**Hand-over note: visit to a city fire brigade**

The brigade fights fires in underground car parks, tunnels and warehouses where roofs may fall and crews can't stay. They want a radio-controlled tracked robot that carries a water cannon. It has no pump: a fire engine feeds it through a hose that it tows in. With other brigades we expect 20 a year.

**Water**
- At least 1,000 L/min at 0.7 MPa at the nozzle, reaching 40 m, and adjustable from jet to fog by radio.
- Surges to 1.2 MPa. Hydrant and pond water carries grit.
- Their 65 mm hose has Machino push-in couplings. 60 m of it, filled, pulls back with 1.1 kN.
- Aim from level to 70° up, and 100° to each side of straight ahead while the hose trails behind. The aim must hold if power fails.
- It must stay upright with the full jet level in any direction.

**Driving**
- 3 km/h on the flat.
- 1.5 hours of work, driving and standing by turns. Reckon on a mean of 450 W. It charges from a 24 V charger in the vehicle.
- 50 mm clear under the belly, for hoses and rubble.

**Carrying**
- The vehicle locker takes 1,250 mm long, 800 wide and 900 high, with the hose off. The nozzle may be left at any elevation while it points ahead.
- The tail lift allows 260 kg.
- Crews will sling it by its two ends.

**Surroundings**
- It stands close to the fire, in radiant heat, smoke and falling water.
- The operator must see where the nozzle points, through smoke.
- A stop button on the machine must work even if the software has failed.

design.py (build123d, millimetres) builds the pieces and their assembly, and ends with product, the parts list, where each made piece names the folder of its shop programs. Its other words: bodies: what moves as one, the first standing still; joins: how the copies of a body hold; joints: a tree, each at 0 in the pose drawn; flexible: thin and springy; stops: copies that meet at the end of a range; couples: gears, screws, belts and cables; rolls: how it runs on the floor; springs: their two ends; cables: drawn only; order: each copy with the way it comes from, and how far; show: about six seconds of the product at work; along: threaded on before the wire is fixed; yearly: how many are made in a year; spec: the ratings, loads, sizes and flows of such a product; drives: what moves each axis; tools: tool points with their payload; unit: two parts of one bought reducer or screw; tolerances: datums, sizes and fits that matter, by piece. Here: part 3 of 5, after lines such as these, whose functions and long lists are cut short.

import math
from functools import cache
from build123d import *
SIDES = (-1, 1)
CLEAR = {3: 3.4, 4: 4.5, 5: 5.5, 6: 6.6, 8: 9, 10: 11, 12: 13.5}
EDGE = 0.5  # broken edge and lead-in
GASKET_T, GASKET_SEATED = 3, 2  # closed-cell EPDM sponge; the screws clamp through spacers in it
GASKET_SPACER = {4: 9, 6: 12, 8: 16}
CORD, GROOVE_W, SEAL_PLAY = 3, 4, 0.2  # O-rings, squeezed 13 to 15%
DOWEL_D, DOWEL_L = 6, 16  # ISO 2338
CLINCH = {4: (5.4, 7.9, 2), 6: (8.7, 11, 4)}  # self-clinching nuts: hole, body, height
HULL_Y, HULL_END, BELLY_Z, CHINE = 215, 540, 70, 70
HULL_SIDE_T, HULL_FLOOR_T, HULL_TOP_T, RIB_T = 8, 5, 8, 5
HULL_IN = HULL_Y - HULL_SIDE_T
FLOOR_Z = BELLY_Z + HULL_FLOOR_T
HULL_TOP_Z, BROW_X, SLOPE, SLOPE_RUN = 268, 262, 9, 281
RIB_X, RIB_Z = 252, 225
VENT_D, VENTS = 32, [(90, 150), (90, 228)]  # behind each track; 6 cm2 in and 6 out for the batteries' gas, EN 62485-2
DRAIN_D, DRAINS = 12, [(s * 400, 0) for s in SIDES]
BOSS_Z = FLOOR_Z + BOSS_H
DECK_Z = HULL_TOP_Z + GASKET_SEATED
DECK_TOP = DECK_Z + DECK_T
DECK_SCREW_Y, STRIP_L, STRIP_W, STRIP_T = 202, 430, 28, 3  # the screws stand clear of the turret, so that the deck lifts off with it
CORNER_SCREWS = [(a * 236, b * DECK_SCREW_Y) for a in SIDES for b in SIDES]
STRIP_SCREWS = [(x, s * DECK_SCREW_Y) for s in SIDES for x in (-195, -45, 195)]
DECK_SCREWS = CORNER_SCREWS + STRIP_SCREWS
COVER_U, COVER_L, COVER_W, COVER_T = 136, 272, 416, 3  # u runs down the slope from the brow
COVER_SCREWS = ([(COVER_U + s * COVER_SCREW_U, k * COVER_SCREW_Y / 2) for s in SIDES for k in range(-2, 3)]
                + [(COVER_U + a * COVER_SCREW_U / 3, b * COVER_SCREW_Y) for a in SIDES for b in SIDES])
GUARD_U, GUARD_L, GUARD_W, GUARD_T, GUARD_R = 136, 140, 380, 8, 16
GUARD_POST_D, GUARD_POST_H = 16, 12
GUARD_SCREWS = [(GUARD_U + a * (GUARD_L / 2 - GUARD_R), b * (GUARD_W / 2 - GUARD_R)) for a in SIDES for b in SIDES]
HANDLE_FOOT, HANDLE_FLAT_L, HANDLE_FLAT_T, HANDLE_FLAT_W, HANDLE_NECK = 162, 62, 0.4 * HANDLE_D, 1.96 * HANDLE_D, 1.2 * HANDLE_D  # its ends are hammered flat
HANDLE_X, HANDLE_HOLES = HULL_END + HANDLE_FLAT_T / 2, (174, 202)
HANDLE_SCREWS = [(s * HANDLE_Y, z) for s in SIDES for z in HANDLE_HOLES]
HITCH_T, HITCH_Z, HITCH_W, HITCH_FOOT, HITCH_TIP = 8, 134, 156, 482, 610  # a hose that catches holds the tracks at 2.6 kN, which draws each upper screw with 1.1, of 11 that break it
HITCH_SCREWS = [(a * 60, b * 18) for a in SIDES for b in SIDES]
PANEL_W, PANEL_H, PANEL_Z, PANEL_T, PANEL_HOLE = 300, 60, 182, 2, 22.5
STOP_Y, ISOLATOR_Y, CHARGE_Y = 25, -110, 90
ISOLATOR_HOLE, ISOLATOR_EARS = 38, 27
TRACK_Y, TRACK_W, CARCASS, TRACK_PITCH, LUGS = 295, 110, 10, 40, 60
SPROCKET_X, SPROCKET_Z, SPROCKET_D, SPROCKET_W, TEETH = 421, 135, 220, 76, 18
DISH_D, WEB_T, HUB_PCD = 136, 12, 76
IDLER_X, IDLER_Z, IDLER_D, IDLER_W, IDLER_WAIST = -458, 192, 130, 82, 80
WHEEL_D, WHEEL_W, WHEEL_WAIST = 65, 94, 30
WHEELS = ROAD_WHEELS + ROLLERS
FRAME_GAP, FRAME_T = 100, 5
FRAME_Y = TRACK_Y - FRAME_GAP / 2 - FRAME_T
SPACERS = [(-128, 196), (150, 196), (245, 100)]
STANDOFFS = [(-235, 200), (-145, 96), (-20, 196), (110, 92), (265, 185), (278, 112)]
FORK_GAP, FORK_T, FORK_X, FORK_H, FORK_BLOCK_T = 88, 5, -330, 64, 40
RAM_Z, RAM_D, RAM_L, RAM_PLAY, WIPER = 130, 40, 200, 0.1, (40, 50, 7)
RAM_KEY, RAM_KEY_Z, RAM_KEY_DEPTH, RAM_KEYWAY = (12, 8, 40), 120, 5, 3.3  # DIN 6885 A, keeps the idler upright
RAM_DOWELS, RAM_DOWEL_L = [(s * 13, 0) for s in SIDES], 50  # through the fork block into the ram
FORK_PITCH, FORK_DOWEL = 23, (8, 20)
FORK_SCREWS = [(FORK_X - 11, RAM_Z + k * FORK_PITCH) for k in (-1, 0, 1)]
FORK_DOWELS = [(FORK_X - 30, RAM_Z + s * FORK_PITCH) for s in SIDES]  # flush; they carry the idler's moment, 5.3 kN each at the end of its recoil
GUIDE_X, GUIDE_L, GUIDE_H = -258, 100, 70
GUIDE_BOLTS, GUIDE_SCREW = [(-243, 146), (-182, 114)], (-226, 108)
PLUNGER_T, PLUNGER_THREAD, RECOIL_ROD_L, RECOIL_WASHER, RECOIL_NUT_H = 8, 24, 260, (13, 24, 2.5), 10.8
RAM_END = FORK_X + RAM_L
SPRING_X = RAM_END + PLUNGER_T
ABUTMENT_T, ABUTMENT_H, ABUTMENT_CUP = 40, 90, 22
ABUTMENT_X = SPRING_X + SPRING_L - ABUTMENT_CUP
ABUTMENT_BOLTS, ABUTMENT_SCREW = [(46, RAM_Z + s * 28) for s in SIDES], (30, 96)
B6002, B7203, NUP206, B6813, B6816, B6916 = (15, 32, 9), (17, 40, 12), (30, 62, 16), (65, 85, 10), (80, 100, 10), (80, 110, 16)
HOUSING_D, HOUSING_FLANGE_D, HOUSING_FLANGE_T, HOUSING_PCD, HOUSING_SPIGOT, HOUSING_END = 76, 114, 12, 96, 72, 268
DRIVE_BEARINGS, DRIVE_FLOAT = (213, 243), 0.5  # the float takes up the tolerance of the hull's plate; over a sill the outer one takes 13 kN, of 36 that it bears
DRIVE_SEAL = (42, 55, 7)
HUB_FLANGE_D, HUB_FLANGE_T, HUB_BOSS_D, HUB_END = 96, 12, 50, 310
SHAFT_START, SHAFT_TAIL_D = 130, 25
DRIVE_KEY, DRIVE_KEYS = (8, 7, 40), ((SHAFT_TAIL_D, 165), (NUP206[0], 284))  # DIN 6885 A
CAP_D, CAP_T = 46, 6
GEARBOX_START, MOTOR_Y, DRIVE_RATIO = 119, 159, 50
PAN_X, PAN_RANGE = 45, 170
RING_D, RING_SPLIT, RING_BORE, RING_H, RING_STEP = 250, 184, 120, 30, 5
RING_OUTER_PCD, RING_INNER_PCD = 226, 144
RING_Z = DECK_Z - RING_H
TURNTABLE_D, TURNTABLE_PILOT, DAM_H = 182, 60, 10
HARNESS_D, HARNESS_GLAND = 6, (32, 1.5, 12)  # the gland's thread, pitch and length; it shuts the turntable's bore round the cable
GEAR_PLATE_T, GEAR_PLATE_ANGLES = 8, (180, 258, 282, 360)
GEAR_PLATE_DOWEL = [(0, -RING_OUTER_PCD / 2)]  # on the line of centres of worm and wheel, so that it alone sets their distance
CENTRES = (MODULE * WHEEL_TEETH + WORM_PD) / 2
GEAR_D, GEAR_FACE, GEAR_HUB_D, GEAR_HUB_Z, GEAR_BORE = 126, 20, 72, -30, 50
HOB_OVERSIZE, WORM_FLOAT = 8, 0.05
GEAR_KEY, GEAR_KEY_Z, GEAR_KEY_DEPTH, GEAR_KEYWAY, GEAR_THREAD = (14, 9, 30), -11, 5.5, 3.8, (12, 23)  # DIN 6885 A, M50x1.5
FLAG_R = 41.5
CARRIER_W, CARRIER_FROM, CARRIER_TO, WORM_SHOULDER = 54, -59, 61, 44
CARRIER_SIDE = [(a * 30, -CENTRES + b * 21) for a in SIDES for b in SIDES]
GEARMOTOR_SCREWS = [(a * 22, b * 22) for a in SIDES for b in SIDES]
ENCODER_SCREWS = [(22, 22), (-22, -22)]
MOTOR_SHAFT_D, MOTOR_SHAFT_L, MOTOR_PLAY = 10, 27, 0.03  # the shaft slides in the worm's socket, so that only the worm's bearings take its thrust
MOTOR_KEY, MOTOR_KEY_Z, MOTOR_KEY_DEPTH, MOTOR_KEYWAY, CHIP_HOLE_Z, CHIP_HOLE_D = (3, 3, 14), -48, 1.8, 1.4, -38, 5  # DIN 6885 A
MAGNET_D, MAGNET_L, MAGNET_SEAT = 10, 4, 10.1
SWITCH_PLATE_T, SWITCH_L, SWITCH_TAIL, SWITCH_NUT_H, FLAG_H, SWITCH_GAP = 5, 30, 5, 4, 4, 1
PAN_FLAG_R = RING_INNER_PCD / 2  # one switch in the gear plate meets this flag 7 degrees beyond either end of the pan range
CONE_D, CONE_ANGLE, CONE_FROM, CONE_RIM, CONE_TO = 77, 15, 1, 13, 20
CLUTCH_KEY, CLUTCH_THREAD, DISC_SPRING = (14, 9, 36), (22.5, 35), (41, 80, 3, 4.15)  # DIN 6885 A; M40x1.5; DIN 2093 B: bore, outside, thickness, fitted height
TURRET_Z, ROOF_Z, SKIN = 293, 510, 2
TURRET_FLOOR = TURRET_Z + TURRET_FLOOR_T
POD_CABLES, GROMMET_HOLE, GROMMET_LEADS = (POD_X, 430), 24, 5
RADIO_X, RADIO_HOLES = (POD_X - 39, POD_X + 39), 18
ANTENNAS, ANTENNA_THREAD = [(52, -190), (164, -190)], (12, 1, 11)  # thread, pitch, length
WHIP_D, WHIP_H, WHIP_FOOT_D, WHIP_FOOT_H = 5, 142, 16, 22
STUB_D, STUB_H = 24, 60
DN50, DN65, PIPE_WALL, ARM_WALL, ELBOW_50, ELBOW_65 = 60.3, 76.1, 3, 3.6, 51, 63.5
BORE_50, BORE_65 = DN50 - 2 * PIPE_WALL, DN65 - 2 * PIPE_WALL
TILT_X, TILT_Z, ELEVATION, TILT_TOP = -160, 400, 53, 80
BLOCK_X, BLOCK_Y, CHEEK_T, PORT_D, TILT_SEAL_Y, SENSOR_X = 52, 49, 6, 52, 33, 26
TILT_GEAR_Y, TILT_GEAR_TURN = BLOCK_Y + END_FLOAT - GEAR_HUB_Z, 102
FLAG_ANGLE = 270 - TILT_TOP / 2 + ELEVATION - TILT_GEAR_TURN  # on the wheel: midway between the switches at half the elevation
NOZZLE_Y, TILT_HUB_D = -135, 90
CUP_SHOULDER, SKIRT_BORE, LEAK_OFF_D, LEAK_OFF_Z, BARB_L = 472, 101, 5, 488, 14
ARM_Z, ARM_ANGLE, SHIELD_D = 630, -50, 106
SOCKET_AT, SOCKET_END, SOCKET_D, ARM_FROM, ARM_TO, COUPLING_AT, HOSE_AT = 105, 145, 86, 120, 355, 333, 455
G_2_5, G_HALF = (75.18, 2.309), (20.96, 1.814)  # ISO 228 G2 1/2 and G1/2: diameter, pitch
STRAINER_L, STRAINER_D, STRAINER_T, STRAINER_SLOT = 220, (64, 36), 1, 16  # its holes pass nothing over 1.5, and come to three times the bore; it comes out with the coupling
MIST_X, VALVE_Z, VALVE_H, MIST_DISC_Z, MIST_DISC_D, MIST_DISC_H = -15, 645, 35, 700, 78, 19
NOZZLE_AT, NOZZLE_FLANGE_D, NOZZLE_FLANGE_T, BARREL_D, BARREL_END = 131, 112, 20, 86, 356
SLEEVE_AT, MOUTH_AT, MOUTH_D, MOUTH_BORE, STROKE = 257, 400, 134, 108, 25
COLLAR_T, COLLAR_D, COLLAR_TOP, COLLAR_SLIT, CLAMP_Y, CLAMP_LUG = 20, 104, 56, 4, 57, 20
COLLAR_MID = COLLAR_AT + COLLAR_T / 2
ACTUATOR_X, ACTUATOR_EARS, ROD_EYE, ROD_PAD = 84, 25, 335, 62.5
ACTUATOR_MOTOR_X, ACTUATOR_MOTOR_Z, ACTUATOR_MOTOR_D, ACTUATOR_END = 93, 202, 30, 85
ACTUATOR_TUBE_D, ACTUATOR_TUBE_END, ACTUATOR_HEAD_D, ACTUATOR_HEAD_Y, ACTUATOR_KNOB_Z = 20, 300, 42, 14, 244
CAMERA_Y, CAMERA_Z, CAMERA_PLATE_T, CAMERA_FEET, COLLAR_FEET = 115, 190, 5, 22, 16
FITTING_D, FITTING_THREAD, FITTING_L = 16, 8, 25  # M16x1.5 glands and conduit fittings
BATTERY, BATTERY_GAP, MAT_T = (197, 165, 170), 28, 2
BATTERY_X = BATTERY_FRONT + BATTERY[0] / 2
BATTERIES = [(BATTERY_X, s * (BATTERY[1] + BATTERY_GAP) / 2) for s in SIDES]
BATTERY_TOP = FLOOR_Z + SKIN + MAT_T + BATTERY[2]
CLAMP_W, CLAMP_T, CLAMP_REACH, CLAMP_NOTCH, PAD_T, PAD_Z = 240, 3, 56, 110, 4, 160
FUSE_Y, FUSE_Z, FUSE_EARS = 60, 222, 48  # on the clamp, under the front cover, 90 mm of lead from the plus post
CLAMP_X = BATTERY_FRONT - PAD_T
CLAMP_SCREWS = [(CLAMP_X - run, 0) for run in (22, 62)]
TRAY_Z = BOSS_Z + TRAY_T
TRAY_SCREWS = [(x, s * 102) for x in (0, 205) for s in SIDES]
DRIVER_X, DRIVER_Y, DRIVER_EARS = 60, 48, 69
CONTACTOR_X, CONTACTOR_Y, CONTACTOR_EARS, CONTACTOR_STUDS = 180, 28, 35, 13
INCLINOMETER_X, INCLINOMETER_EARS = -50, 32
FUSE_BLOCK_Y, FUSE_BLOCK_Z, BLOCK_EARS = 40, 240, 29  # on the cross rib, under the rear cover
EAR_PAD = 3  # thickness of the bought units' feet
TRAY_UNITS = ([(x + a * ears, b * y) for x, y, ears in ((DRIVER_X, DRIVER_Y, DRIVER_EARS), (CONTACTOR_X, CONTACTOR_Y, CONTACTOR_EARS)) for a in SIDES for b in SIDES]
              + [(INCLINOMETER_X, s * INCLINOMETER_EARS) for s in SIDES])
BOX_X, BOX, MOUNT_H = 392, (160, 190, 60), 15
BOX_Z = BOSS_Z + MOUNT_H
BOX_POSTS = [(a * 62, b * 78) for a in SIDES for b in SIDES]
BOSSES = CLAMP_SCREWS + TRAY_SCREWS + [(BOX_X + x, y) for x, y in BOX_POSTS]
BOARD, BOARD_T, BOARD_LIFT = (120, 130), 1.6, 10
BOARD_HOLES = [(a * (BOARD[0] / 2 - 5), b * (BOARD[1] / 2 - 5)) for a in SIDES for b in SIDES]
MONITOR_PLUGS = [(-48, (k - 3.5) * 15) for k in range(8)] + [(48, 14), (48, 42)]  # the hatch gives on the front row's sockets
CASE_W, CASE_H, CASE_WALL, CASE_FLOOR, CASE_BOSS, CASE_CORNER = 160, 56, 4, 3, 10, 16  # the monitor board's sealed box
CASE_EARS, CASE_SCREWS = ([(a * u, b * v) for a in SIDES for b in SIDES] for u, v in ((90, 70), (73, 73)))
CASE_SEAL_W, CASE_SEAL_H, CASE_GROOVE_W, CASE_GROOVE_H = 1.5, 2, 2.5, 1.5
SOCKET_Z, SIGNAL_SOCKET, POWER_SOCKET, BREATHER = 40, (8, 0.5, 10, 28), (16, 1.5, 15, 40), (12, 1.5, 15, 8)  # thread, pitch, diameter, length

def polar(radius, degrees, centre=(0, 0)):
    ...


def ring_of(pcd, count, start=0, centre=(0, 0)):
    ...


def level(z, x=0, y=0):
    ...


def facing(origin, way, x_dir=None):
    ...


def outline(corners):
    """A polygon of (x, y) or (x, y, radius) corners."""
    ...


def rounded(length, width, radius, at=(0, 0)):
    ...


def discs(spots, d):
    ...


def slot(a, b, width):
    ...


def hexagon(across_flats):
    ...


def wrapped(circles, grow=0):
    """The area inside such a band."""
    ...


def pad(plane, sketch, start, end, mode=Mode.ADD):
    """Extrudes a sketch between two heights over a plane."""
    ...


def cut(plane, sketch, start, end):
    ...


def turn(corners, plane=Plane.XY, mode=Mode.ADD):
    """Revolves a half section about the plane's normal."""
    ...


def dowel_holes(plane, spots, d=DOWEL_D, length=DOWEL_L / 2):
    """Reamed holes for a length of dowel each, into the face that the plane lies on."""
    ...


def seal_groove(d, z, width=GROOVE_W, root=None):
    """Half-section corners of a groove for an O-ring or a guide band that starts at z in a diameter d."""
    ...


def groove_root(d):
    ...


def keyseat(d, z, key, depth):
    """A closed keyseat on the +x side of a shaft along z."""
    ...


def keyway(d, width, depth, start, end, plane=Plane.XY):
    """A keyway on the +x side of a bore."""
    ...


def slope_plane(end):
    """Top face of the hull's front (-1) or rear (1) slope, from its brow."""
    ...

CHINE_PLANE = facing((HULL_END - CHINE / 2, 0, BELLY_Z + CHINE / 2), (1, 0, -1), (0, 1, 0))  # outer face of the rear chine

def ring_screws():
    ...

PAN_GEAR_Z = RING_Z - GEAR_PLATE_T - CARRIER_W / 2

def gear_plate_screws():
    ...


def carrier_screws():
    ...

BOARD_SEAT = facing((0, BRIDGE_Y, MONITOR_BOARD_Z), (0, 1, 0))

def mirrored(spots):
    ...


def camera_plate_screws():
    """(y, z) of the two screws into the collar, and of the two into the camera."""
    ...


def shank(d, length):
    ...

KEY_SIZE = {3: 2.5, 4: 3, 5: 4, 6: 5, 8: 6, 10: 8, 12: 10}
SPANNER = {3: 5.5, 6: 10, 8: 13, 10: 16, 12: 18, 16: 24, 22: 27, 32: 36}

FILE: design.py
@cache
def make_dome_nut():  # DIN 1587 M12
    with BuildPart() as nut:
        pad(Plane.XY, hexagon(SPANNER[12]), 0, 9.6)
        pad(Plane.XY, discs([(0, 0)], 17), 9.6, 24)
        fillet(nut.edges().sort_by(Axis.Z)[-1], 8.2)
        cut(Plane.XY, discs([(0, 0)], 12), 0, 14.4)
    return nut.part


@cache
def make_lock_nut(size):  # DIN 981; its bearing face lies on z = 0
    thread, _, outside, height = size
    with BuildSketch() as slots:
        with PolarLocations(outside / 2, 4):
            Rectangle(5, 7)
    with BuildPart() as nut:
        turn([(thread, 0), (outside - 10, 0), (outside, 3), (outside, height, EDGE), (thread, height)])
        cut(Plane.XY, slots.sketch, 0, height)
    return nut.part


@cache
def make_sleeve(bore, outside, length):  # lip seals and flat rings
    with BuildPart() as ring:
        turn([(bore, 0), (outside, 0, 0.3), (outside, length, 0.3), (bore, length)])
    return ring.part


@cache
def make_gasket_spacer(d):
    return make_sleeve(CLEAR[d], GASKET_SPACER[d], GASKET_SEATED)


@cache
def make_grommet():
    with BuildPart() as grommet:
        turn([(0, -2.5), (29, -2.5, 1), (29, 0), (GROMMET_HOLE, 0), (GROMMET_HOLE, SKIN), (29, SKIN), (29, SKIN + 2.5, 1), (0, SKIN + 2.5)])
        cut(Plane.XY, discs([(s * GROMMET_LEADS, 0) for s in SIDES], 4), -2.5, SKIN + 2.5)
    return grommet.part


@cache
def make_vent():  # its baffle and gauze are left out
    with BuildPart() as vent:
        turn([(24, -18), (VENT_D, -18, 0.6), (VENT_D, 0), (42, 0), (42, 18, 3), (0, 18), (0, 15), (24, 15)])
        for plane in (Plane.YZ, Plane.XZ):
            cut(plane, rounded(14, 8, 2, (0, 9)), -VENT_D, VENT_D)
    return vent.part


@cache
def make_drain():
    with BuildPart() as drain:
        turn([*shank(DRAIN_D, HULL_FLOOR_T), (0, 0)])
        pad(Plane.XY, hexagon(17), 0, 6)
    return drain.part


@cache
def make_dowel(d=DOWEL_D, length=DOWEL_L):
    with BuildPart() as dowel:
        turn([(0, 0), (d, 0, 0.1 * d), (d, length, 0.1 * d), (0, length)])
    return dowel.part


@cache
def make_disc_spring():  # as fitted: pressed by half of its dish
    bore, outside, t, height = DISC_SPRING
    with BuildPart() as spring:
        turn([(outside, 0), (outside - 3, 0), (bore, height - t), (bore, height), (bore + 3, height), (outside, t)])
    return spring.part


@cache
def make_clinch_nut(d=4):
    hole, body, height = CLINCH[d]
    with BuildPart() as nut:
        turn([(d, -0.9), (hole, -0.9), (hole, 0), (body, 0), (body, height), (d, height)])
    return nut.part


def raceway(d, width, play):
    """Half-section corners where the balls or rollers, which go with the outer ring, run in the inner ring's groove."""
    start, end = 0.3 * width + play, 0.7 * width - play
    return [(d, start), (d - 2, start), (d - 2, end), (d, end)]


@cache
def make_inner_ring(size):
    bore, outside, width = size
    land = bore + 0.32 * (outside - bore)
    with BuildPart() as ring:
        turn([(bore, 0, 0.4), (land, 0), *raceway(land, width, 0), (land, width), (bore, width, 0.4)])
    return ring.part


@cache
def make_outer_ring(size):
    bore, outside, width = size
    lip, land = bore + 0.32 * (outside - bore) + 0.4, outside - 0.3 * (outside - bore)
    with BuildPart() as ring:
        turn([(lip, 0.4), (land, 0.4), (land, 0), (outside, 0, 0.4), (outside, width, 0.4), (land, width), (land, width - 0.4), (lip, width - 0.4),
              *raceway(lip, width, 0.05)[::-1]])
    return ring.part


@cache
def make_o_ring(seat):
    with BuildPart() as ring:
        Torus((groove_root(seat) + CORD) / 2, CORD / 2)
    return ring.part


@cache
def make_key(size):  # DIN 6885 A, lying along z on the plane x = 0
    width, height, length = size
    with BuildPart() as key:
        pad(Plane.YZ, slot((0, (width - length) / 2), (0, (length - width) / 2), width), 0, height)
    return key.part


MOTOR_PLANE = facing((0, 0, MOTOR_Y), (-1, 0, 0))  # the track motor points forward from its gearbox
GEARBOX_NECK, MOTOR_END, BRAKE_END, ENCODER_END, CROWN_D, CROWN_W = 80, 200, 238, 258, 84, 24


@cache
def make_drive_gearbox():
    spigot = DRIVE_BEARINGS[0] - DRIVE_FLOAT
    with BuildPart() as case:
        pad(Plane.XY, rounded(116, 112, 14), GEARBOX_START, HULL_IN)
        pad(MOTOR_PLANE, rounded(80, 80, 8), 50, GEARBOX_NECK)
        turn([(0, HULL_IN), (NUP206[1] - 0.1, HULL_IN), (NUP206[1] - 0.1, spigot, EDGE), (54, spigot), (54, HULL_IN + 2), (0, HULL_IN + 2)])
        cut(Plane.XY, discs([(0, 0)], 40.2), GEARBOX_START, DRIVE_BEARINGS[0])
        cut(level(MOTOR_Y), discs([(0, 0)], CROWN_D + 1), -CROWN_W / 2 - 0.1, CROWN_W / 2 + 0.1)
        cut(MOTOR_PLANE, discs([(0, 0)], 20.2), 0, GEARBOX_NECK)
        cut(Plane.XY, discs(ring_of(HOUSING_PCD, 6), 8), HULL_IN - 18, HULL_IN)
    return case.part


@cache
def make_drive_output():
    with BuildPart() as sleeve:
        turn([(SHAFT_TAIL_D, GEARBOX_START + 1), (40, GEARBOX_START + 1), (40, MOTOR_Y - CROWN_W / 2), (CROWN_D, MOTOR_Y - CROWN_W / 2), (CROWN_D, MOTOR_Y + CROWN_W / 2),
              (40, MOTOR_Y + CROWN_W / 2), (40, HULL_IN - 1), (SHAFT_TAIL_D, HULL_IN - 1, 1)])
        keyway(SHAFT_TAIL_D, DRIVE_KEY[0], 3.3, GEARBOX_START, HULL_IN)
    return sleeve.part


@cache
def make_drive_motor():
    with BuildPart() as motor:
        pad(MOTOR_PLANE, rounded(80, 80, 12), GEARBOX_NECK, MOTOR_END)
        turn([(0, GEARBOX_NECK), (20.2, GEARBOX_NECK), (20.2, 94), (45, 94), (45, 186), (20.2, 186), (20.2, MOTOR_END), (0, MOTOR_END)], MOTOR_PLANE, Mode.SUBTRACT)
    return motor.part


@cache
def make_drive_rotor():
    with BuildPart() as rotor:
        turn([(0, CROWN_D / 2 + 0.2), (20, CROWN_D / 2 + 0.2), (20, 96), (44, 96), (44, 184), (20, 184), (20, 212), (60, 212), (60, 218), (10, 218), (10, ENCODER_END - 6), (0, ENCODER_END - 6)], MOTOR_PLANE)
    return rotor.part


@cache
def make_drive_brake():
    with BuildPart() as brake:
        turn([(20.2, MOTOR_END), (76, MOTOR_END), (76, BRAKE_END, 2), (10.4, BRAKE_END), (10.4, 218.3), (62, 218.3), (62, 211.7), (20.2, 211.7)], MOTOR_PLANE)
    return brake.part


@cache
def make_drive_encoder():
    with BuildPart() as encoder:
        turn([(10.4, BRAKE_END), (48, BRAKE_END), (48, ENCODER_END, 2), (0, ENCODER_END), (0, ENCODER_END - 4), (10.4, ENCODER_END - 4)], MOTOR_PLANE)
    return encoder.part


@cache
def make_slewing_outer():
    with BuildPart() as ring:
        turn([(RING_SPLIT + 0.2, 0), (RING_D, 0, 1), (RING_D, RING_H, 1), (RING_SPLIT + 0.2, RING_H)])
        cut(Plane.XY, discs(ring_of(RING_OUTER_PCD, 8, 22.5), 8), RING_H - 20, RING_H)
        cut(Plane.XY, discs(gear_plate_screws(), 8), 0, 15)
        dowel_holes(facing((0, 0, 0), (0, 0, -1)), mirrored(GEAR_PLATE_DOWEL))
    return ring.part


@cache
def make_slewing_inner():
    with BuildPart() as ring:
        turn([(RING_BORE, 0, 1), (RING_SPLIT, 0), (RING_SPLIT, RING_H), (RING_BORE, RING_H, 1)])
        cut(Plane.XY, discs(ring_of(RING_INNER_PCD, 6, 30), 8), RING_H - 20, RING_H)
        cut(Plane.XY, discs([(-PAN_FLAG_R, 0)], 4), 0, 10)
    return ring.part


@cache
def make_v_ring():  # VA-180; free, its bore is 162 and its width 14.5: it is drawn part stretched and part squeezed
    with BuildPart() as ring:
        turn([(TURNTABLE_D + over, z) for over, z in ((-3.7, 3), (8, 3), (19, -1.5), (22, -1.5), (10, 5), (16, 5), (16, 12), (-3.7, 12))])
    return ring.part


PAN_MOTOR_L, TILT_MOTOR_L, MOTOR_FLANGE_T = 145, 125, 6

@cache
def make_gearmotor(length):
    """Planetary gearmotor along the worm's axis; its spigot centres it in the bearings' bore, and holds them in."""
    face, bearing, spigot = CARRIER_FROM, -WORM_SHOULDER - B7203[2] - WORM_FLOAT, B7203[1] - MOTOR_PLAY
    with BuildPart() as case:
        turn([(0, face - length), (48, face - length, 2), (48, face - 58), (52, face - 58), (52, face), (spigot, face), (spigot, bearing, EDGE),
              (32, bearing), (32, face), (MOTOR_SHAFT_D + 0.2, face), (MOTOR_SHAFT_D + 0.2, face - 13.9), (20.2, face - 13.9), (20.2, face - 20.1), (0, face - 20.1)])
        pad(Plane.XY, rounded(CARRIER_W, CARRIER_W, 5), face - MOTOR_FLANGE_T, face)
        cut(Plane.XY, discs([(0, 0)], MOTOR_SHAFT_D + 0.2), face - MOTOR_FLANGE_T, face)
        cut(Plane.XY, discs(GEARMOTOR_SCREWS, CLEAR[4]), face - MOTOR_FLANGE_T, face)
    return case.part


@cache
def make_gearmotor_shaft():
    face, end = CARRIER_FROM, CARRIER_FROM + MOTOR_SHAFT_L
    with BuildPart() as shaft:
        turn([(0, face - 20), (20, face - 20), (20, face - 14), (MOTOR_SHAFT_D, face - 14), (MOTOR_SHAFT_D, end, EDGE), (0, end)])
        keyseat(MOTOR_SHAFT_D, MOTOR_KEY_Z, MOTOR_KEY, MOTOR_KEY_DEPTH)
    return shaft.part


@cache
def make_angle_encoder():
    with BuildPart() as encoder:
        pad(Plane.XY, slot(*ENCODER_SCREWS, 10), CARRIER_TO, CARRIER_TO + EAR_PAD)
        turn([(0, CARRIER_TO - 4), (31.8, CARRIER_TO - 4), (31.8, CARRIER_TO), (36, CARRIER_TO), (36, CARRIER_TO + 16, 1), (0, CARRIER_TO + 16)])
        cut(Plane.XY, discs(ENCODER_SCREWS, CLEAR[4]), CARRIER_TO, CARRIER_TO + EAR_PAD)
    return encoder.part


@cache
def make_encoder_magnet():
    with BuildPart() as magnet:
        turn([(0, -MAGNET_L), (MAGNET_D, -MAGNET_L, EDGE), (MAGNET_D, 0), (0, 0)])
    return magnet.part


@cache
def make_limit_switch():  # its sensing face lies on z = 0
    with BuildPart() as switch:
        turn([(0, 0), (8, 0, EDGE), (8, SWITCH_L), (6, SWITCH_L), (6, SWITCH_L + SWITCH_TAIL), (0, SWITCH_L + SWITCH_TAIL)])
    return switch.part


def quarter_bend(d, radius, mode=Mode.ADD):
    revolve(discs([(0, 0)], d).face().rotate(Axis.Z, 180), Axis((radius, 0, 0), (0, 1, 0)), 90, mode=mode)


@cache
def make_elbow():
    with BuildPart() as elbow:
        quarter_bend(DN50, ELBOW_50)
        quarter_bend(BORE_50, ELBOW_50, Mode.SUBTRACT)
    return elbow.part


HEEL_Z = VALVE_Z - ARM_Z + ELBOW_65


@cache
def make_inlet_elbow():  # an elbow with a G1/2 half coupling welded on its heel and drilled through, as one piece
    heel = [(MIST_X, 0)]
    with BuildPart() as elbow:
        quarter_bend(DN65, ELBOW_65)
        pad(Plane.XY, discs(heel, 28), 26, HEEL_Z)
        quarter_bend(BORE_65, ELBOW_65, Mode.SUBTRACT)
        cut(Plane.XY, discs(heel, 12), 26, HEEL_Z)
        cut(Plane.XY, discs(heel, G_HALF[0]), HEEL_Z - 12, HEEL_Z)
    return elbow.part


def valve_stem(mode):
    """The stem and its collar, which the valve's body holds in."""
    turn([(0, 7), (8, 7), (8, 9), (6, 9), (6, 12.5), (0, 12.5)], facing((0, 0, 12), (0, 1, 0)), mode)


@cache
def make_mist_valve():  # drawn open, without its ball
    with BuildPart() as valve:
        pad(Plane.XY, hexagon(25), 0, VALVE_H)
        pad(Plane.XY, discs([(0, 0)], G_HALF[0]), -10, 0)
        cut(Plane.XY, discs([(0, 0)], 10), -10, VALVE_H)
        cut(Plane.XY, discs([(0, 0)], G_HALF[0]), VALVE_H - 14, VALVE_H)
        valve_stem(Mode.SUBTRACT)
    return valve.part


@cache
def make_valve_handle():
    with BuildPart() as handle:
        pad(Plane.XZ, wrapped([(0, 12, 7), (0, 28, 3)]), -19, -12.5)
        valve_stem(Mode.ADD)
    return handle.part


COUPLING_SEAT = ARM_TO + STRAINER_T + 2.5


@cache
def make_hose_coupling():  # both halves, latched together, as one piece
    with BuildSketch() as ribs:
        with PolarLocations(46, 6, 30):
            RectangleRounded(7, 8, 2)
    with BuildSketch() as claws:
        with PolarLocations(47, 3):
            RectangleRounded(11, 24, 3)
    with BuildPart() as coupling:
        turn([(G_2_5[0], COUPLING_AT), (92, COUPLING_AT, 2), (92, 368, 2), (84, 368), (84, 384), (96, 384, 3), (96, 418, 2), (84, 418), (84, 428), (98, 428, 1), (98, 436, 1),
              (80, 436), (80, HOSE_AT, 2), (58, HOSE_AT), (58, 384), (63, COUPLING_SEAT), (G_2_5[0], COUPLING_SEAT)])
        pad(Plane.XY, ribs.sketch, COUPLING_AT + 3, 365)
        pad(Plane.XY, claws.sketch, 389, 414)
    return coupling.part


@cache
def make_strainer():
    (mouth, tip), t = STRAINER_D, STRAINER_T
    with BuildPart() as strainer:
        turn([(mouth - 2 * t, t), (72, t), (72, 0), (mouth, 0), (tip, -STRAINER_L), (0, -STRAINER_L), (0, t - STRAINER_L), (tip - 2 * t, t - STRAINER_L)])
        for size in ((mouth, STRAINER_SLOT), (STRAINER_SLOT, mouth)):
            cut(Plane.XY, rounded(*size, 0), 30 - STRAINER_L, -10)
    return strainer.part


@cache
def make_hose_nipple():
    with BuildPart() as nipple:
        pad(Plane.XY, hexagon(7), 0, 4)
        turn([*shank(LEAK_OFF_D, 4), (4, 0), (4, 9), (4.8, 9), (3.6, BARB_L), (0, BARB_L)])
        cut(Plane.XY, discs([(0, 0)], 2.5), -4, BARB_L)
    return nipple.part


def fitting_port(z):
    """Half-section corners of the thread for a conduit fitting in the end at z."""
    return [(FITTING_D, z), (FITTING_D, z - FITTING_THREAD - 1), (0, z - FITTING_THREAD - 1)]


ACTUATOR_AXIS, ACTUATOR_WORM = level(0, ACTUATOR_X), facing((ACTUATOR_MOTOR_X, 0, ACTUATOR_MOTOR_Z), (0, 1, 0))
KNOB_SEAT = ACTUATOR_X + ACTUATOR_TUBE_D / 2 + 1
ROD_D, ROD_NUT, ROD_TOP = 14, (17, 286, 294), ACTUATOR_X + 9.5  # the nut's diameter, start and end


@cache
def make_actuator():  # a slim tube with a round gear head, and the motor across it
    foot, (nut, start, end), d = COLLAR_TOP + EAR_PAD, ROD_NUT, ACTUATOR_MOTOR_D
    with BuildPart() as case:
        pad(ACTUATOR_WORM, discs([(0, 0)], ACTUATOR_HEAD_D), -ACTUATOR_HEAD_Y, ACTUATOR_HEAD_Y)
        fillet(case.edges().filter_by(GeomType.CIRCLE), 5)
        pad(Plane.YZ, slot((-ACTUATOR_EARS, COLLAR_MID), (ACTUATOR_EARS, COLLAR_MID), COLLAR_T - 2), COLLAR_TOP, foot)
        pad(Plane.YZ, discs([(0, COLLAR_MID)], COLLAR_T - 3), foot, ACTUATOR_X)
        turn([(0, ACTUATOR_MOTOR_Z), (ACTUATOR_TUBE_D, ACTUATOR_MOTOR_Z), (ACTUATOR_TUBE_D, ACTUATOR_TUBE_END, 2), (0, ACTUATOR_TUBE_END)], ACTUATOR_AXIS)
        pad(Plane.YZ, discs([(0, ACTUATOR_KNOB_Z)], 14), ACTUATOR_X, KNOB_SEAT)
        turn([(0, 0), (d, 0), *seal_groove(d, 40, 1, d - 1), *seal_groove(d, ACTUATOR_END - 14, 1, d - 1), (d, ACTUATOR_END, 3), *fitting_port(ACTUATOR_END)], ACTUATOR_WORM)
        turn([(0, start - STROKE), (nut + 0.2, start - STROKE), (nut + 0.2, end), (ROD_D + 0.1, end), (ROD_D + 0.1, ACTUATOR_TUBE_END), (0, ACTUATOR_TUBE_END)],
             ACTUATOR_AXIS, Mode.SUBTRACT)
        cut(Plane.YZ, discs([(s * ACTUATOR_EARS, COLLAR_MID) for s in SIDES], CLEAR[5]), COLLAR_TOP, foot)
    return case.part


@cache
def make_actuator_cap():  # over the end of its worm
    with BuildPart() as cap:
        pad(ACTUATOR_WORM, discs([(0, 0)], 20), -ACTUATOR_HEAD_Y - 3, -ACTUATOR_HEAD_Y)
        fillet(cap.edges().sort_by(Axis.Y)[0], 2)
    return cap.part


@cache
def make_actuator_knob():  # its hand override
    with BuildPart() as knob:
        turn([(0, 0), (12, 0), (12, 5), (22, 5, 2), (22, 24), (0, 24)], facing((KNOB_SEAT, 0, ACTUATOR_KNOB_Z), (1, 0, 0)))
        fillet(knob.edges().sort_by(Axis.X)[-1], 7)
    return knob.part


@cache
def make_actuator_rod():
    nut, start, end = ROD_NUT
    with BuildPart() as rod:
        turn([(0, start), (nut, start), (nut, end), (ROD_D, end), (ROD_D, ROD_EYE), (0, ROD_EYE)], ACTUATOR_AXIS)
        pad(Plane.YZ, discs([(0, ROD_EYE)], ROD_D + 1), ROD_PAD, ROD_TOP)
        cut(Plane.YZ, discs([(0, ROD_EYE)], CLEAR[6]), ROD_PAD, ROD_TOP)
    return rod.part


CAMERA_X, CAMERA_FRONT, CAMERA_SIDE = -6, 228, CAMERA_Y + 49
CAMERA_FRONT_SCREWS = [(CAMERA_X + a * 32, CAMERA_Y + b * 39) for a in SIDES for b in SIDES]


@cache
def make_camera():
    foot, side = -COLLAR_D / 2, facing((CAMERA_X, 0, CAMERA_Z), (0, 1, 0))
    with BuildPart() as camera:
        pad(Plane.XY, rounded(80, 94, 8, (CAMERA_X, CAMERA_Y)), 150, CAMERA_FRONT)
        pad(Plane.XY, outline([(20, CAMERA_Y - 49), (37, CAMERA_Y - 49, 9), (37, CAMERA_Y + 49, 9), (20, CAMERA_Y + 49)]), 170, CAMERA_FRONT + 14)
        cut(Plane.XY, rounded(80, 94, 8, (CAMERA_X, CAMERA_Y)), CAMERA_FRONT, CAMERA_FRONT + 14)
        pad(Plane.YZ, rounded(64, 30, 4, (CAMERA_Y, CAMERA_Z)), foot, foot + 7)
        pad(side, rounded(48, 56, 4), CAMERA_SIDE - 3, CAMERA_SIDE)  # the cover of its terminals
        turn([(0, CAMERA_SIDE), *fitting_port(CAMERA_SIDE)], side, Mode.SUBTRACT)
        for seat in on(side.location, [(a * 18, b * 22) for a in SIDES for b in SIDES], CAMERA_SIDE) + [along_x(37, CAMERA_Y + s * 14, CAMERA_FRONT - 6) for s in SIDES]:
            turn([(0, 0), (5.6, 0), (5.6, 1.8, 0.8), (0, 1.8)], Plane(seat))  # the screws of that cover and of the hood
            cut(Plane(seat), hexagon(2), 0.6, 1.8)
        cut(level(CAMERA_FRONT), discs([(CAMERA_X, CAMERA_Y)], 40), -4, 0)
        cut(level(CAMERA_FRONT), discs(CAMERA_FRONT_SCREWS, 8), -3, 0)  # the screws of its front, sunk flush
        pad(level(CAMERA_FRONT), discs(CAMERA_FRONT_SCREWS, 5.5), -3, 0)
        for spot in CAMERA_FRONT_SCREWS:
            cut(level(CAMERA_FRONT, *spot), hexagon(KEY_SIZE[3]), -2, 0)
        cut(Plane.YZ, discs(camera_plate_screws()[1], 5), foot, foot + 10)
    return camera.part


@cache
def make_camera_lens():
    with BuildPart() as lens:
        turn([(0, -4), (40, -4), (40, 1, 1), (24, 1), (20, -1), (0, -1)], level(CAMERA_FRONT, CAMERA_X, CAMERA_Y))
    return lens.part


@cache
def make_pressure_sensor():
    with BuildPart() as sensor:
        turn([(0, -11), (12, -11, EDGE), (12, 0), (18, 0), (18, 40, 2), (0, 40)])
        pad(Plane.XY, hexagon(19), 0, 8)
    return sensor.part


@cache
def make_gland():
    with BuildPart() as gland:
        turn([(11, -8), (16, -8), (16, 0), (15, 0), (15, 5.5), (21.2, 5.5), (21.2, 20), (15.2, 25), (11, 25)])
        pad(Plane.XY, hexagon(19), 0, 3.5)
        cut(Plane.XY, discs([(0, 0)], 11), 0, 3.5)
    return gland.part


@cache
def make_harness_gland():  # it opens to take a cable that has its plugs on
    thread, _, length = HARNESS_GLAND
    with BuildPart() as gland:
        pad(Plane.XY, hexagon(SPANNER[thread]), 0, 5)
        turn([*shank(thread, length), (thread, 8), (36, 8), (36, 24, 3), (0, 24)])
        cut(Plane.XY, discs([(0, 0)], HARNESS_D), -length, 24)
    return gland.part


@cache
def make_whip_foot():  # a close-wound spring on a bulkhead stud, its coils drawn as rings
    d, _, length = ANTENNA_THREAD
    coils = [corner for z in range(6, WHIP_FOOT_H - 4, 2) for corner in ((WHIP_FOOT_D - 4, z), (WHIP_FOOT_D - 2, z + 1))]
    with BuildPart() as foot:
        turn([*shank(d, length), (WHIP_FOOT_D, 0), (WHIP_FOOT_D, 6, 1), *coils, (WHIP_FOOT_D - 4, WHIP_FOOT_H - 4), (WHIP_FOOT_D - 4, WHIP_FOOT_H, 2), (0, WHIP_FOOT_H)])
    return foot.part


@cache
def make_whip():
    with BuildPart() as whip:
        turn([(0, WHIP_FOOT_H), (WHIP_D, WHIP_FOOT_H), (WHIP_D - 1, WHIP_H), (0, WHIP_H)])
        fillet(whip.edges().sort_by(Axis.Z)[-1], 1.5)
    return whip.part


@cache
def make_stub_antenna():
    d, _, length = ANTENNA_THREAD
    with BuildPart() as antenna:
        turn([*shank(d, length), (STUB_D, 0, 1), (STUB_D, STUB_H), (0, STUB_H)])
        fillet(antenna.edges().sort_by(Axis.Z)[-1], 4)
    return antenna.part


@cache
def make_radio():
    with BuildPart() as radio:
        pad(Plane.XY, rounded(70, 60, 4), 0, 28)
        cut(Plane.XY, discs([(0, s * RADIO_HOLES) for s in SIDES], 4), 0, 8)
    return radio.part


TERMINAL = (BATTERY[0] / 2 - 16, BATTERY[1] / 2 - 16, BATTERY[2] - 16)


@cache
def make_battery():
    length, width, height = BATTERY
    with BuildPart() as battery:
        pad(Plane.XY, rounded(length, width, 5), 0, height)
        for s in SIDES:
            cut(Plane.XY, rounded(36, 36, 0, (TERMINAL[0], s * TERMINAL[1])), height - 24, height)
            pad(Plane.XY, discs([(TERMINAL[0], s * TERMINAL[1])], 16), height - 24, height - 8)
    return battery.part


@cache
def make_terminal_boot():  # over post, lug and bolt, with the lead's mouth on +x; the lug and bolt are left out
    with BuildPart() as boot:
        turn([(15.6, -6), (24, -6), (24, 12, 2), (0, 12), (0, 6), (15.6, 6)])
        cut(Plane.YZ, slot((0, 0), (0, -12), 9), 0, 12)
    return boot.part


def footed(length, width, ears):
    pad(Plane.XY, rounded(length, width, 3), 0, EAR_PAD)
    cut(Plane.XY, discs([(s * ears, 0) for s in SIDES], CLEAR[4]), 0, EAR_PAD)


@cache
def make_track_driver():
    with BuildPart() as driver:
        footed(150, 80, DRIVER_EARS)
        pad(Plane.XY, rounded(124, 80, 3), EAR_PAD, 30)
    return driver.part


@cache
def make_fuse():
    with BuildPart() as fuse:
        footed(108, 30, FUSE_EARS)
        pad(Plane.XY, rounded(80, 30, 5), EAR_PAD, 30)
    return fuse.part


@cache
def make_fuse_block():
    with BuildPart() as block:
        footed(70, 24, BLOCK_EARS)
        pad(Plane.XY, rounded(46, 24, 3), EAR_PAD, 24)
    return block.part


@cache
def make_contactor():
    with BuildPart() as contactor:
        footed(82, 24, CONTACTOR_EARS)
        turn([(0, 0), (52, 0), (52, 52, 3), (0, 52)])
        pad(Plane.XY, discs([(s * CONTACTOR_STUDS, 0) for s in SIDES], 12), 52, 68)
    return contactor.part


@cache
def make_inclinometer():
    with BuildPart() as sensor:
        footed(76, 40, INCLINOMETER_EARS)
        pad(Plane.XY, rounded(52, 40, 4), EAR_PAD, 24)
    return sensor.part


def case_room(grow=0):
    """The monitor box's inside, whose corners make way for the lid's screws, or that outline grown."""
    far = CASE_W / 2 - CASE_WALL + grow
    near = far - CASE_CORNER - grow * (2 - math.sqrt(2))
    return outline([(far, near), (near, far), (-near, far), (-far, near), (-far, -near), (-near, -far), (near, -far), (far, -near)])


def case_ports():
    """Place and size of each socket in the monitor box's ends, and last of the breather in its underside."""
    ends = [(facing((math.copysign(CASE_W / 2, u), v, SOCKET_Z), (math.copysign(1, u), 0, 0)), POWER_SOCKET if u > 0 else SIGNAL_SOCKET) for u, v in MONITOR_PLUGS]
    return ends + [(facing((0, CASE_W / 2, SOCKET_Z), (0, 1, 0)), BREATHER)]


@cache
def make_monitor_box():
    with BuildPart() as box:
        pad(Plane.XY, rounded(CASE_W, CASE_W, 6), 0, CASE_H)
        for u, v in CASE_EARS:
            pad(Plane.XY, rounded(36, 16, 4, (u - math.copysign(10, u), v)), 0, EAR_PAD)
        cut(Plane.XY, discs(CASE_EARS, CLEAR[4]), 0, EAR_PAD)
        cut(Plane.XY, case_room(), CASE_FLOOR, CASE_H)
        pad(Plane.XY, discs(BOARD_HOLES, 9), CASE_FLOOR, CASE_BOSS)
        cut(level(CASE_BOSS), discs(BOARD_HOLES, 3), -7.5, 0)
        cut(level(CASE_H), discs(CASE_SCREWS, 4), -12, 0)
        for plane, size in case_ports():
            cut(plane, discs([(0, 0)], size[0]), -CASE_WALL, 0)
    return box.part


def rim_band(width, start, end, mode=Mode.ADD):
    """A band along the middle of the monitor box's rim."""
    pad(Plane.XY, case_room((CASE_WALL + width) / 2) - case_room((CASE_WALL - width) / 2), start, end, mode)


@cache
def make_monitor_lid():
    with BuildPart() as lid:
        pad(Plane.XY, rounded(CASE_W, CASE_W, 6), 0, CASE_WALL)
        rim_band(CASE_GROOVE_W, 0, CASE_GROOVE_H, Mode.SUBTRACT)
        cut(Plane.XY, discs(CASE_SCREWS, CLEAR[4]), 0, CASE_WALL)
    return lid.part


@cache
def make_monitor_seal():
    with BuildPart() as seal:
        rim_band(CASE_SEAL_W, CASE_GROOVE_H - CASE_SEAL_H, CASE_GROOVE_H)
    return seal.part


@cache
def make_case_fitting(size):  # a socket is drawn with its plug screwed on, as one piece
    thread, _, d, length = size
    with BuildPart() as fitting:
        turn([*shank(thread, CASE_WALL + 3), (d, 0), (d, length, 2), (0, length)])
        pad(Plane.XY, hexagon(max(thread, d - 2) + 3), 0, 3)
    return fitting.part


PANEL_BACK = -PANEL_T - HULL_FLOOR_T


@cache
def make_stop_button():
    with BuildPart() as button:
        turn([(0, -38), (22, -38, 1), (22, 0), (30, 0), (30, 6, 1), (20, 6), (20, 12), (38, 12), (38, 22, 4), (0, 22)])
    return button.part


@cache
def make_charging_socket():
    with BuildPart() as socket:
        turn([(0, -30), (22, -30, 1), (22, 0), (30, 0), (30, 3), (26, 3), (26, 14, 2), (0, 14)])
    return socket.part


@cache
def make_isolator():
    with BuildPart() as isolator:
        pad(Plane.XY, rounded(2 * ISOLATOR_EARS + 14, 52, 6), PANEL_BACK - 35, PANEL_BACK)
        turn([(0, PANEL_BACK), (ISOLATOR_HOLE - 2, PANEL_BACK), (ISOLATOR_HOLE - 2, 4, 1), (0, 4)])
        pad(Plane.XY, rounded(10, 32, 4), 4, 16)
        cut(Plane.XY, discs([(s * ISOLATOR_EARS, 0) for s in SIDES], 5), PANEL_BACK - 12, PANEL_BACK)
    return isolator.part


@cache
def make_rubber_mount():
    with BuildPart() as mount:
        turn([*shank(6, 10), (20, 0), (20, MOUNT_H), (6, MOUNT_H), (6, MOUNT_H + 10, EDGE), (0, MOUNT_H + 10)])
    return mount.part


PILLAR_L = BOX[2] - SKIN


@cache
def make_pillar():
    with BuildPart() as pillar:
        pad(Plane.XY, hexagon(10), 0, PILLAR_L)
        for start in (0, PILLAR_L - 14):
            cut(Plane.XY, discs([(0, 0)], 6), start, start + 14)
    return pillar.part


@cache
def make_board_spacer():
    with BuildPart() as spacer:
        turn([*shank(3, 6), (0, 0)])
        pad(Plane.XY, hexagon(5.5), 0, BOARD_LIFT)
        cut(Plane.XY, discs([(0, 0)], 3), BOARD_LIFT - 7, BOARD_LIFT)
    return spacer.part


# ---------------------------------------------------------------- where each copy stands

HERE, FLIP = Pos(), Rot(180, 0, 0)


def across(x, y, z, side):
    """On one side of the robot, with z pointing outward."""
    return facing((x, side * y, z), (0, side, 0)).location


def on(frames, spots=((0, 0),), z=0, turned=HERE):
    return [frame * Pos(*spot, z) * turned for frame in (frames if isinstance(frames, list) else [frames]) for spot in spots]


def at_heights(frames, *heights):
    return [frame * Pos(0, 0, z) for frame in frames for z in heights]


def both_ends(frames, half, spots=((0, 0),)):
    return [frame * Pos(*spot, s * half) * (FLIP if s < 0 else HERE) for frame in frames for s in SIDES for spot in spots]


def each_side(spots, y, turned=HERE):
    return [across(x, y, z, s) * turned for s in SIDES for x, z in spots]


def along_x(x, y, z, way=1):
    return facing((x, y, z), (way, 0, 0)).location


SLOPES = [slope_plane(end).location for end in SIDES]
WHEEL_AXES, IDLER_AXES = each_side(WHEELS, TRACK_Y), each_side([(IDLER_X, IDLER_Z)], TRACK_Y)
DRIVES = each_side([(SPROCKET_X, SPROCKET_Z)], 0)
TRACKS = [Pos(0, s * TRACK_Y, 0) for s in SIDES]
RAMS = [along_x(0, s * TRACK_Y, RAM_Z) for s in SIDES]
PANEL = along_x(HULL_END + PANEL_T, 0, PANEL_Z)
MAIN_FUSE = along_x(CLAMP_X - CLAMP_T, FUSE_Y, FUSE_Z, -1)
FUSE_BLOCK = along_x(RIB_X + RIB_T, FUSE_BLOCK_Y, FUSE_BLOCK_Z)
PAN = Pos(PAN_X, 0, 0)
TILT = facing((TILT_X, 0, TILT_Z), (0, 1, 0), (-1, 0, 0)).location
GEARS = [facing((PAN_X, 0, PAN_GEAR_Z), (0, 0, -1), (-1, 0, 0)).location, TILT * Pos(0, 0, TILT_GEAR_Y)]  # pan, tilt
GEAR_WHEELS = [gear * Rot(0, 0, angle) for gear, angle in zip(GEARS, (-90, TILT_GEAR_TURN))]
WORMS = [gear * along_x(0, -CENTRES, 0) for gear in GEARS]
NOZZLE = Pos(TILT_X, NOZZLE_Y, TILT_Z) * Rot(0, ELEVATION - 90, 0)
FLANGES = [along_x(TILT_X + BLOCK_X, 0, TILT_Z, -1), NOZZLE * Pos(0, 0, NOZZLE_AT)]  # inner pipe, outlet
INLET = PAN * Rot(0, 0, ARM_ANGLE)
ARM = INLET * facing((0, 0, ARM_Z), (1, 0, 0), (0, 0, 1)).location
MIST = INLET * Pos(MIST_X, 0, 0)
CONTROLLER = Pos(BOX_X, 0, BOX_Z)
MONITOR = PAN * BOARD_SEAT.location
BOARDS = [CONTROLLER * Pos(0, 0, SKIN), MONITOR * Pos(0, 0, CASE_BOSS)]
CASE_PORTS = [MONITOR * plane.location for plane, _ in case_ports()]
PAN_SWITCH = PAN * Pos(PAN_FLAG_R, 0, RING_Z + RING_STEP - FLAG_H - SWITCH_GAP) * FLIP
ABUTMENT_END = ABUTMENT_X + ABUTMENT_T
COVER_TOP, FORK_OUT = GASKET_SEATED + COVER_T, FORK_GAP / 2 + FORK_T
WHEEL_BEARINGS = [axis * Pos(0, 0, z) for axes, w in ((WHEEL_AXES, WHEEL_W), (IDLER_AXES, IDLER_W)) for axis in axes for z in (-w / 2, w / 2 - B6002[2])]
WORM_BEARINGS = at_heights(WORMS, -WORM_SHOULDER - B7203[2], WORM_SHOULDER)
TILT_BEARINGS = at_heights([TILT], -BLOCK_Y, BLOCK_Y - B6813[2])
FITTINGS = [NOZZLE * across(CAMERA_X, CAMERA_SIDE, CAMERA_Z, 1), NOZZLE * across(ACTUATOR_MOTOR_X, ACTUATOR_END, ACTUATOR_MOTOR_Z, 1)]
POST_X, POST_Z = BATTERY_X - TERMINAL[0], BATTERY_TOP - 14
POST_Y = [(BATTERY[1] + BATTERY_GAP) / 2 + s * TERMINAL[1] for s in SIDES]
CAMERA_SCREWS = [[NOZZLE * along_x(-COLLAR_D / 2 - CAMERA_PLATE_T, y, z, -1) for y, z in spots] for spots in camera_plate_screws()]

PLACES = {
    "Hull floor": [HERE], "Hull top": [HERE], "Hull side": [Pos(0, s * (HULL_Y - HULL_SIDE_T / 2), 0) for s in SIDES],
    "Cross rib": [Pos(RIB_X, 0, 0)], "Floor boss": on(HERE, BOSSES, FLOOR_Z),
    "Deck gasket": on(HERE, z=DECK_Z - GASKET_T), "Deck spacer": on(HERE, DECK_SCREWS, HULL_TOP_Z), "Deck": on(HERE, z=DECK_Z), "Deck screw": on(HERE, CORNER_SCREWS, DECK_TOP),
    "Deck strip": [Pos(0, s * DECK_SCREW_Y, DECK_TOP + (s < 0) * STRIP_T) * (FLIP if s < 0 else HERE) for s in SIDES], "Strip screw": on(HERE, STRIP_SCREWS, DECK_TOP + STRIP_T),
    "Cover gasket": on(SLOPES, z=GASKET_SEATED - GASKET_T), "End cover": on(SLOPES, z=GASKET_SEATED), "Cover screw": on(SLOPES, COVER_SCREWS, COVER_TOP),
    "Cover spacer": on(SLOPES, COVER_SCREWS), "Vent": each_side(VENTS, HULL_Y), "Vent nut": each_side(VENTS, HULL_IN, FLIP), "Drain": on(HERE, DRAINS, BELLY_Z, FLIP),
    "Guard post": on(SLOPES, GUARD_SCREWS, COVER_TOP), "Front guard": on(SLOPES[0], z=COVER_TOP + GUARD_POST_H), "Rear guard": on(SLOPES[1], z=COVER_TOP + GUARD_POST_H),
    "Guard screw": on(SLOPES, GUARD_SCREWS, COVER_TOP + GUARD_POST_H + GUARD_T), "Guard nut": on(SLOPES, GUARD_SCREWS, GASKET_SEATED, FLIP),
    "Handle": [Pos(end * HANDLE_X, 0, 0) for end in SIDES],
    "Handle screw": [along_x(end * (HULL_END + HANDLE_FLAT_T), y, z, end) for end in SIDES for y, z in HANDLE_SCREWS],
    "Handle nut": [along_x(end * (HULL_END - HULL_FLOOR_T), y, z, -end) for end in SIDES for y, z in HANDLE_SCREWS],
    "Hitch": [HERE], "Hitch screw": on(CHINE_PLANE.location, HITCH_SCREWS, HITCH_T), "Hitch nut": on(CHINE_PLANE.location, HITCH_SCREWS, -HULL_FLOOR_T, FLIP),
    "Rear panel": on(PANEL, z=-PANEL_T), "Stop button": on(PANEL, [(STOP_Y, 0)]), "Charging socket": on(PANEL, [(CHARGE_Y, 0)]),
    "Panel nut": on(PANEL, [(STOP_Y, 0), (CHARGE_Y, 0)], PANEL_BACK, FLIP), "Isolator": on(PANEL, [(ISOLATOR_Y, 0)]),
    "Isolator screw": on(PANEL, [(ISOLATOR_Y + s * ISOLATOR_EARS, 0) for s in SIDES]),

    "Track": TRACKS, "Track frame": [Pos(0, s * (FRAME_Y + FRAME_T / 2), 0) for s in SIDES],
    "Side plate": [Pos(0, s * (TRACK_Y + (FRAME_GAP + FRAME_T) / 2), 0) for s in SIDES],
    "Frame standoff": each_side(STANDOFFS, HULL_Y), "Frame bolt": each_side(STANDOFFS, FRAME_Y + FRAME_T), "Frame spacer": each_side(SPACERS, TRACK_Y),
    "Plate screw": each_side(WHEELS + SPACERS + [GUIDE_SCREW, ABUTMENT_SCREW], TRACK_Y + FRAME_GAP / 2 + FRAME_T), "Axle screw": each_side(WHEELS + SPACERS, FRAME_Y, FLIP),
    "Road wheel": WHEEL_AXES, "Wheel axle": WHEEL_AXES, "Idler": IDLER_AXES, "Idler axle": IDLER_AXES,
    "Axle ring": on(WHEEL_AXES, z=WHEEL_W / 2) + on(IDLER_AXES, z=IDLER_W / 2), "Idler screw": both_ends(IDLER_AXES, FORK_OUT),
    "Wheel bearing inner": WHEEL_BEARINGS, "Wheel bearing outer": WHEEL_BEARINGS,
    "Fork arm": [track * Pos(0, s * (FORK_GAP + FORK_T) / 2, 0) for track in TRACKS for s in SIDES],
    "Fork block": on(TRACKS, [(FORK_X - FORK_BLOCK_T / 2, 0)], RAM_Z),
    "Fork screw": [end for s in SIDES for x, z in FORK_SCREWS for end in both_ends([across(x, TRACK_Y, z, s)], FORK_OUT)],
    "Tension ram": on(RAMS, z=FORK_X), "Ram screw": on(RAMS, z=FORK_X - FORK_BLOCK_T, turned=FLIP), "Ram guide": on(TRACKS, [(GUIDE_X, 0)], RAM_Z),
    "Ram dowel": on(RAMS, RAM_DOWELS, FORK_X - FORK_BLOCK_T), "Ram key": on(RAMS, [(RAM_D / 2 - RAM_KEY_DEPTH, 0)], FORK_X + RAM_KEY_Z),
    "Fork dowel": [end for s in SIDES for x, z in FORK_DOWELS for end in both_ends([across(x, TRACK_Y, z, s)], FORK_OUT - FORK_DOWEL[1])],
    "Ram wiper": on(RAMS, z=GUIDE_X), "Guide bolt": each_side(GUIDE_BOLTS + ABUTMENT_BOLTS, FRAME_Y, FLIP),
    "Spring plunger": on(RAMS, z=SPRING_X), "Recoil spring": on(RAMS, z=SPRING_X), "Spring abutment": on(TRACKS, [(ABUTMENT_X, 0)], RAM_Z),
    "Tension rod": on(RAMS, z=RAM_END - 20 + RECOIL_ROD_L), "Tension washer": on(RAMS, z=ABUTMENT_END),
    "Tension nut": at_heights(RAMS, *[ABUTMENT_END + RECOIL_WASHER[2] + k * RECOIL_NUT_H for k in (0, 1)]),

    "Drive gearbox": DRIVES, "Drive output": DRIVES, "Drive motor": DRIVES, "Drive rotor": DRIVES, "Drive brake": DRIVES, "Drive encoder": DRIVES,
    "Bearing housing": DRIVES, "Housing screw": on(DRIVES, ring_of(HOUSING_PCD, 6), HULL_Y + HOUSING_FLANGE_T), "Drive shaft": DRIVES,
    "Drive bearing inner": at_heights(DRIVES, *DRIVE_BEARINGS), "Drive bearing outer": at_heights(DRIVES, *DRIVE_BEARINGS),
    "Drive key": [drive * Pos(d / 2 - 4, 0, z) for drive in DRIVES for d, z in DRIVE_KEYS], "Drive seal": on(DRIVES, z=HOUSING_END - DRIVE_SEAL[2]),

    "Sprocket hub": DRIVES, "Hub cap": on(DRIVES, z=HUB_END), "Hub screw": on(DRIVES, z=HUB_END + CAP_T),
    "Sprocket": on(DRIVES, z=TRACK_Y), "Sprocket screw": on(DRIVES, ring_of(HUB_PCD, 8, 22.5), TRACK_Y + WEB_T / 2),

    "Battery tray": on(HERE, BATTERIES, FLOOR_Z), "Battery mat": on(HERE, BATTERIES, FLOOR_Z + SKIN), "Battery": on(HERE, BATTERIES, BATTERY_TOP - BATTERY[2], Rot(0, 0, 180)),
    "Battery clamp": [HERE], "Battery pad": [Pos(CLAMP_X, 0, PAD_Z)], "Clamp screw": on(HERE, CLAMP_SCREWS, BOSS_Z + CLAMP_T),
    "Terminal boot": [Pos(POST_X, y, POST_Z) * Rot(0, 0, angle) for y, angle in ((-POST_Y[1], -90), (-POST_Y[0], 90), (POST_Y[0], -90), (POST_Y[1], 180))],
    "Main fuse": [MAIN_FUSE], "Fuse screw": on(MAIN_FUSE, [(s * FUSE_EARS, 0) for s in SIDES], EAR_PAD),
    "Fuse block": [FUSE_BLOCK], "Fuse block screw": on(FUSE_BLOCK, [(s * BLOCK_EARS, 0) for s in SIDES], EAR_PAD),
    "Power tray": on(HERE, z=BOSS_Z), "Tray screw": on(HERE, TRAY_SCREWS, TRAY_Z), "Track driver": on(HERE, [(DRIVER_X, s * DRIVER_Y) for s in SIDES], TRAY_Z),
    "Contactor": on(HERE, [(CONTACTOR_X, s * CONTACTOR_Y) for s in SIDES], TRAY_Z), "Inclinometer": on(HERE, [(INCLINOMETER_X, 0)], TRAY_Z, Rot(0, 0, 90)),
    "Unit screw": on(HERE, TRAY_UNITS, TRAY_Z + EAR_PAD),
    "Rubber mount": on(CONTROLLER, BOX_POSTS, -MOUNT_H), "Controller box": [CONTROLLER], "Box pillar": on(CONTROLLER, BOX_POSTS, SKIN),
    "Box lid": on(CONTROLLER, z=BOX[2]), "Lid screw": on(CONTROLLER, BOX_POSTS, BOX[2] + SKIN), "Cable seal": on(CONTROLLER, [(-BOX[0] / 2, 0)]),
    "Board spacer": on(BOARDS, BOARD_HOLES), "Spacer nut": on(CONTROLLER, BOARD_HOLES, 0, FLIP),
    "Controller board": on(BOARDS[0], z=BOARD_LIFT), "Monitor board": on(BOARDS[1], z=BOARD_LIFT),
    "Board screw": on(BOARDS, BOARD_HOLES, BOARD_LIFT + BOARD_T),

    "Slewing ring outer": on(PAN, z=RING_Z), "Slewing ring inner": on(PAN, z=RING_Z + RING_STEP), "Ring screw": on(HERE, ring_screws(), DECK_TOP),
    "Turntable": [PAN * Rot(0, 0, -90)], "Turntable seal": on(PAN, z=DECK_TOP), "Harness gland": on(PAN, z=TURRET_FLOOR + DAM_H),
    "Gear plate dowel": on(PAN, GEAR_PLATE_DOWEL, RING_Z - DOWEL_L / 2),
    "Gear plate": on(PAN, z=RING_Z - GEAR_PLATE_T), "Gear plate screw": on(PAN, gear_plate_screws(), RING_Z - GEAR_PLATE_T, FLIP),
    "Pan carrier screw": on(PAN, CARRIER_SIDE, RING_Z), "Tilt carrier screw": on(HERE, carrier_screws(), TURRET_Z, FLIP),
    "Clutch wheel": GEAR_WHEELS[:1], "Clutch cone": [GEAR_WHEELS[0] * FLIP, GEAR_WHEELS[0]], "Clutch key": on(GEAR_WHEELS[0], [(GEAR_BORE / 2 - GEAR_KEY_DEPTH, 0)]),
    "Clutch spring": on(GEAR_WHEELS[0], z=CONE_TO), "Clutch nut": on(GEAR_WHEELS[0], z=CONE_TO + DISC_SPRING[3]),
    "Worm wheel": GEAR_WHEELS[1:], "Gear key": on(GEAR_WHEELS[1], [(GEAR_BORE / 2 - GEAR_KEY_DEPTH, 0)], GEAR_KEY_Z), "Gear nut": on(GEAR_WHEELS[1], z=GEAR_FACE / 2),
    "Flag screw": on(PAN, [(-PAN_FLAG_R, 0)], RING_Z + RING_STEP, FLIP) + on(GEAR_WHEELS[1], [polar(FLAG_R, FLAG_ANGLE)], GEAR_FACE / 2), "Worm carrier": GEARS, "Worm": WORMS,
    "Worm bearing inner": WORM_BEARINGS, "Worm bearing outer": WORM_BEARINGS,
    "Motor key": on(WORMS, [(MOTOR_SHAFT_D / 2 - MOTOR_KEY_DEPTH, 0)], MOTOR_KEY_Z),
    "Pan motor": WORMS[:1], "Pan motor shaft": WORMS[:1], "Tilt motor": WORMS[1:], "Tilt motor shaft": WORMS[1:],
    "Motor screw": on(WORMS, GEARMOTOR_SCREWS, CARRIER_FROM - MOTOR_FLANGE_T, FLIP),
    "Encoder magnet": on(WORMS, z=WORM_SHOULDER + B7203[2]), "Angle encoder": WORMS, "Encoder screw": on(WORMS, ENCODER_SCREWS, CARRIER_TO + EAR_PAD),
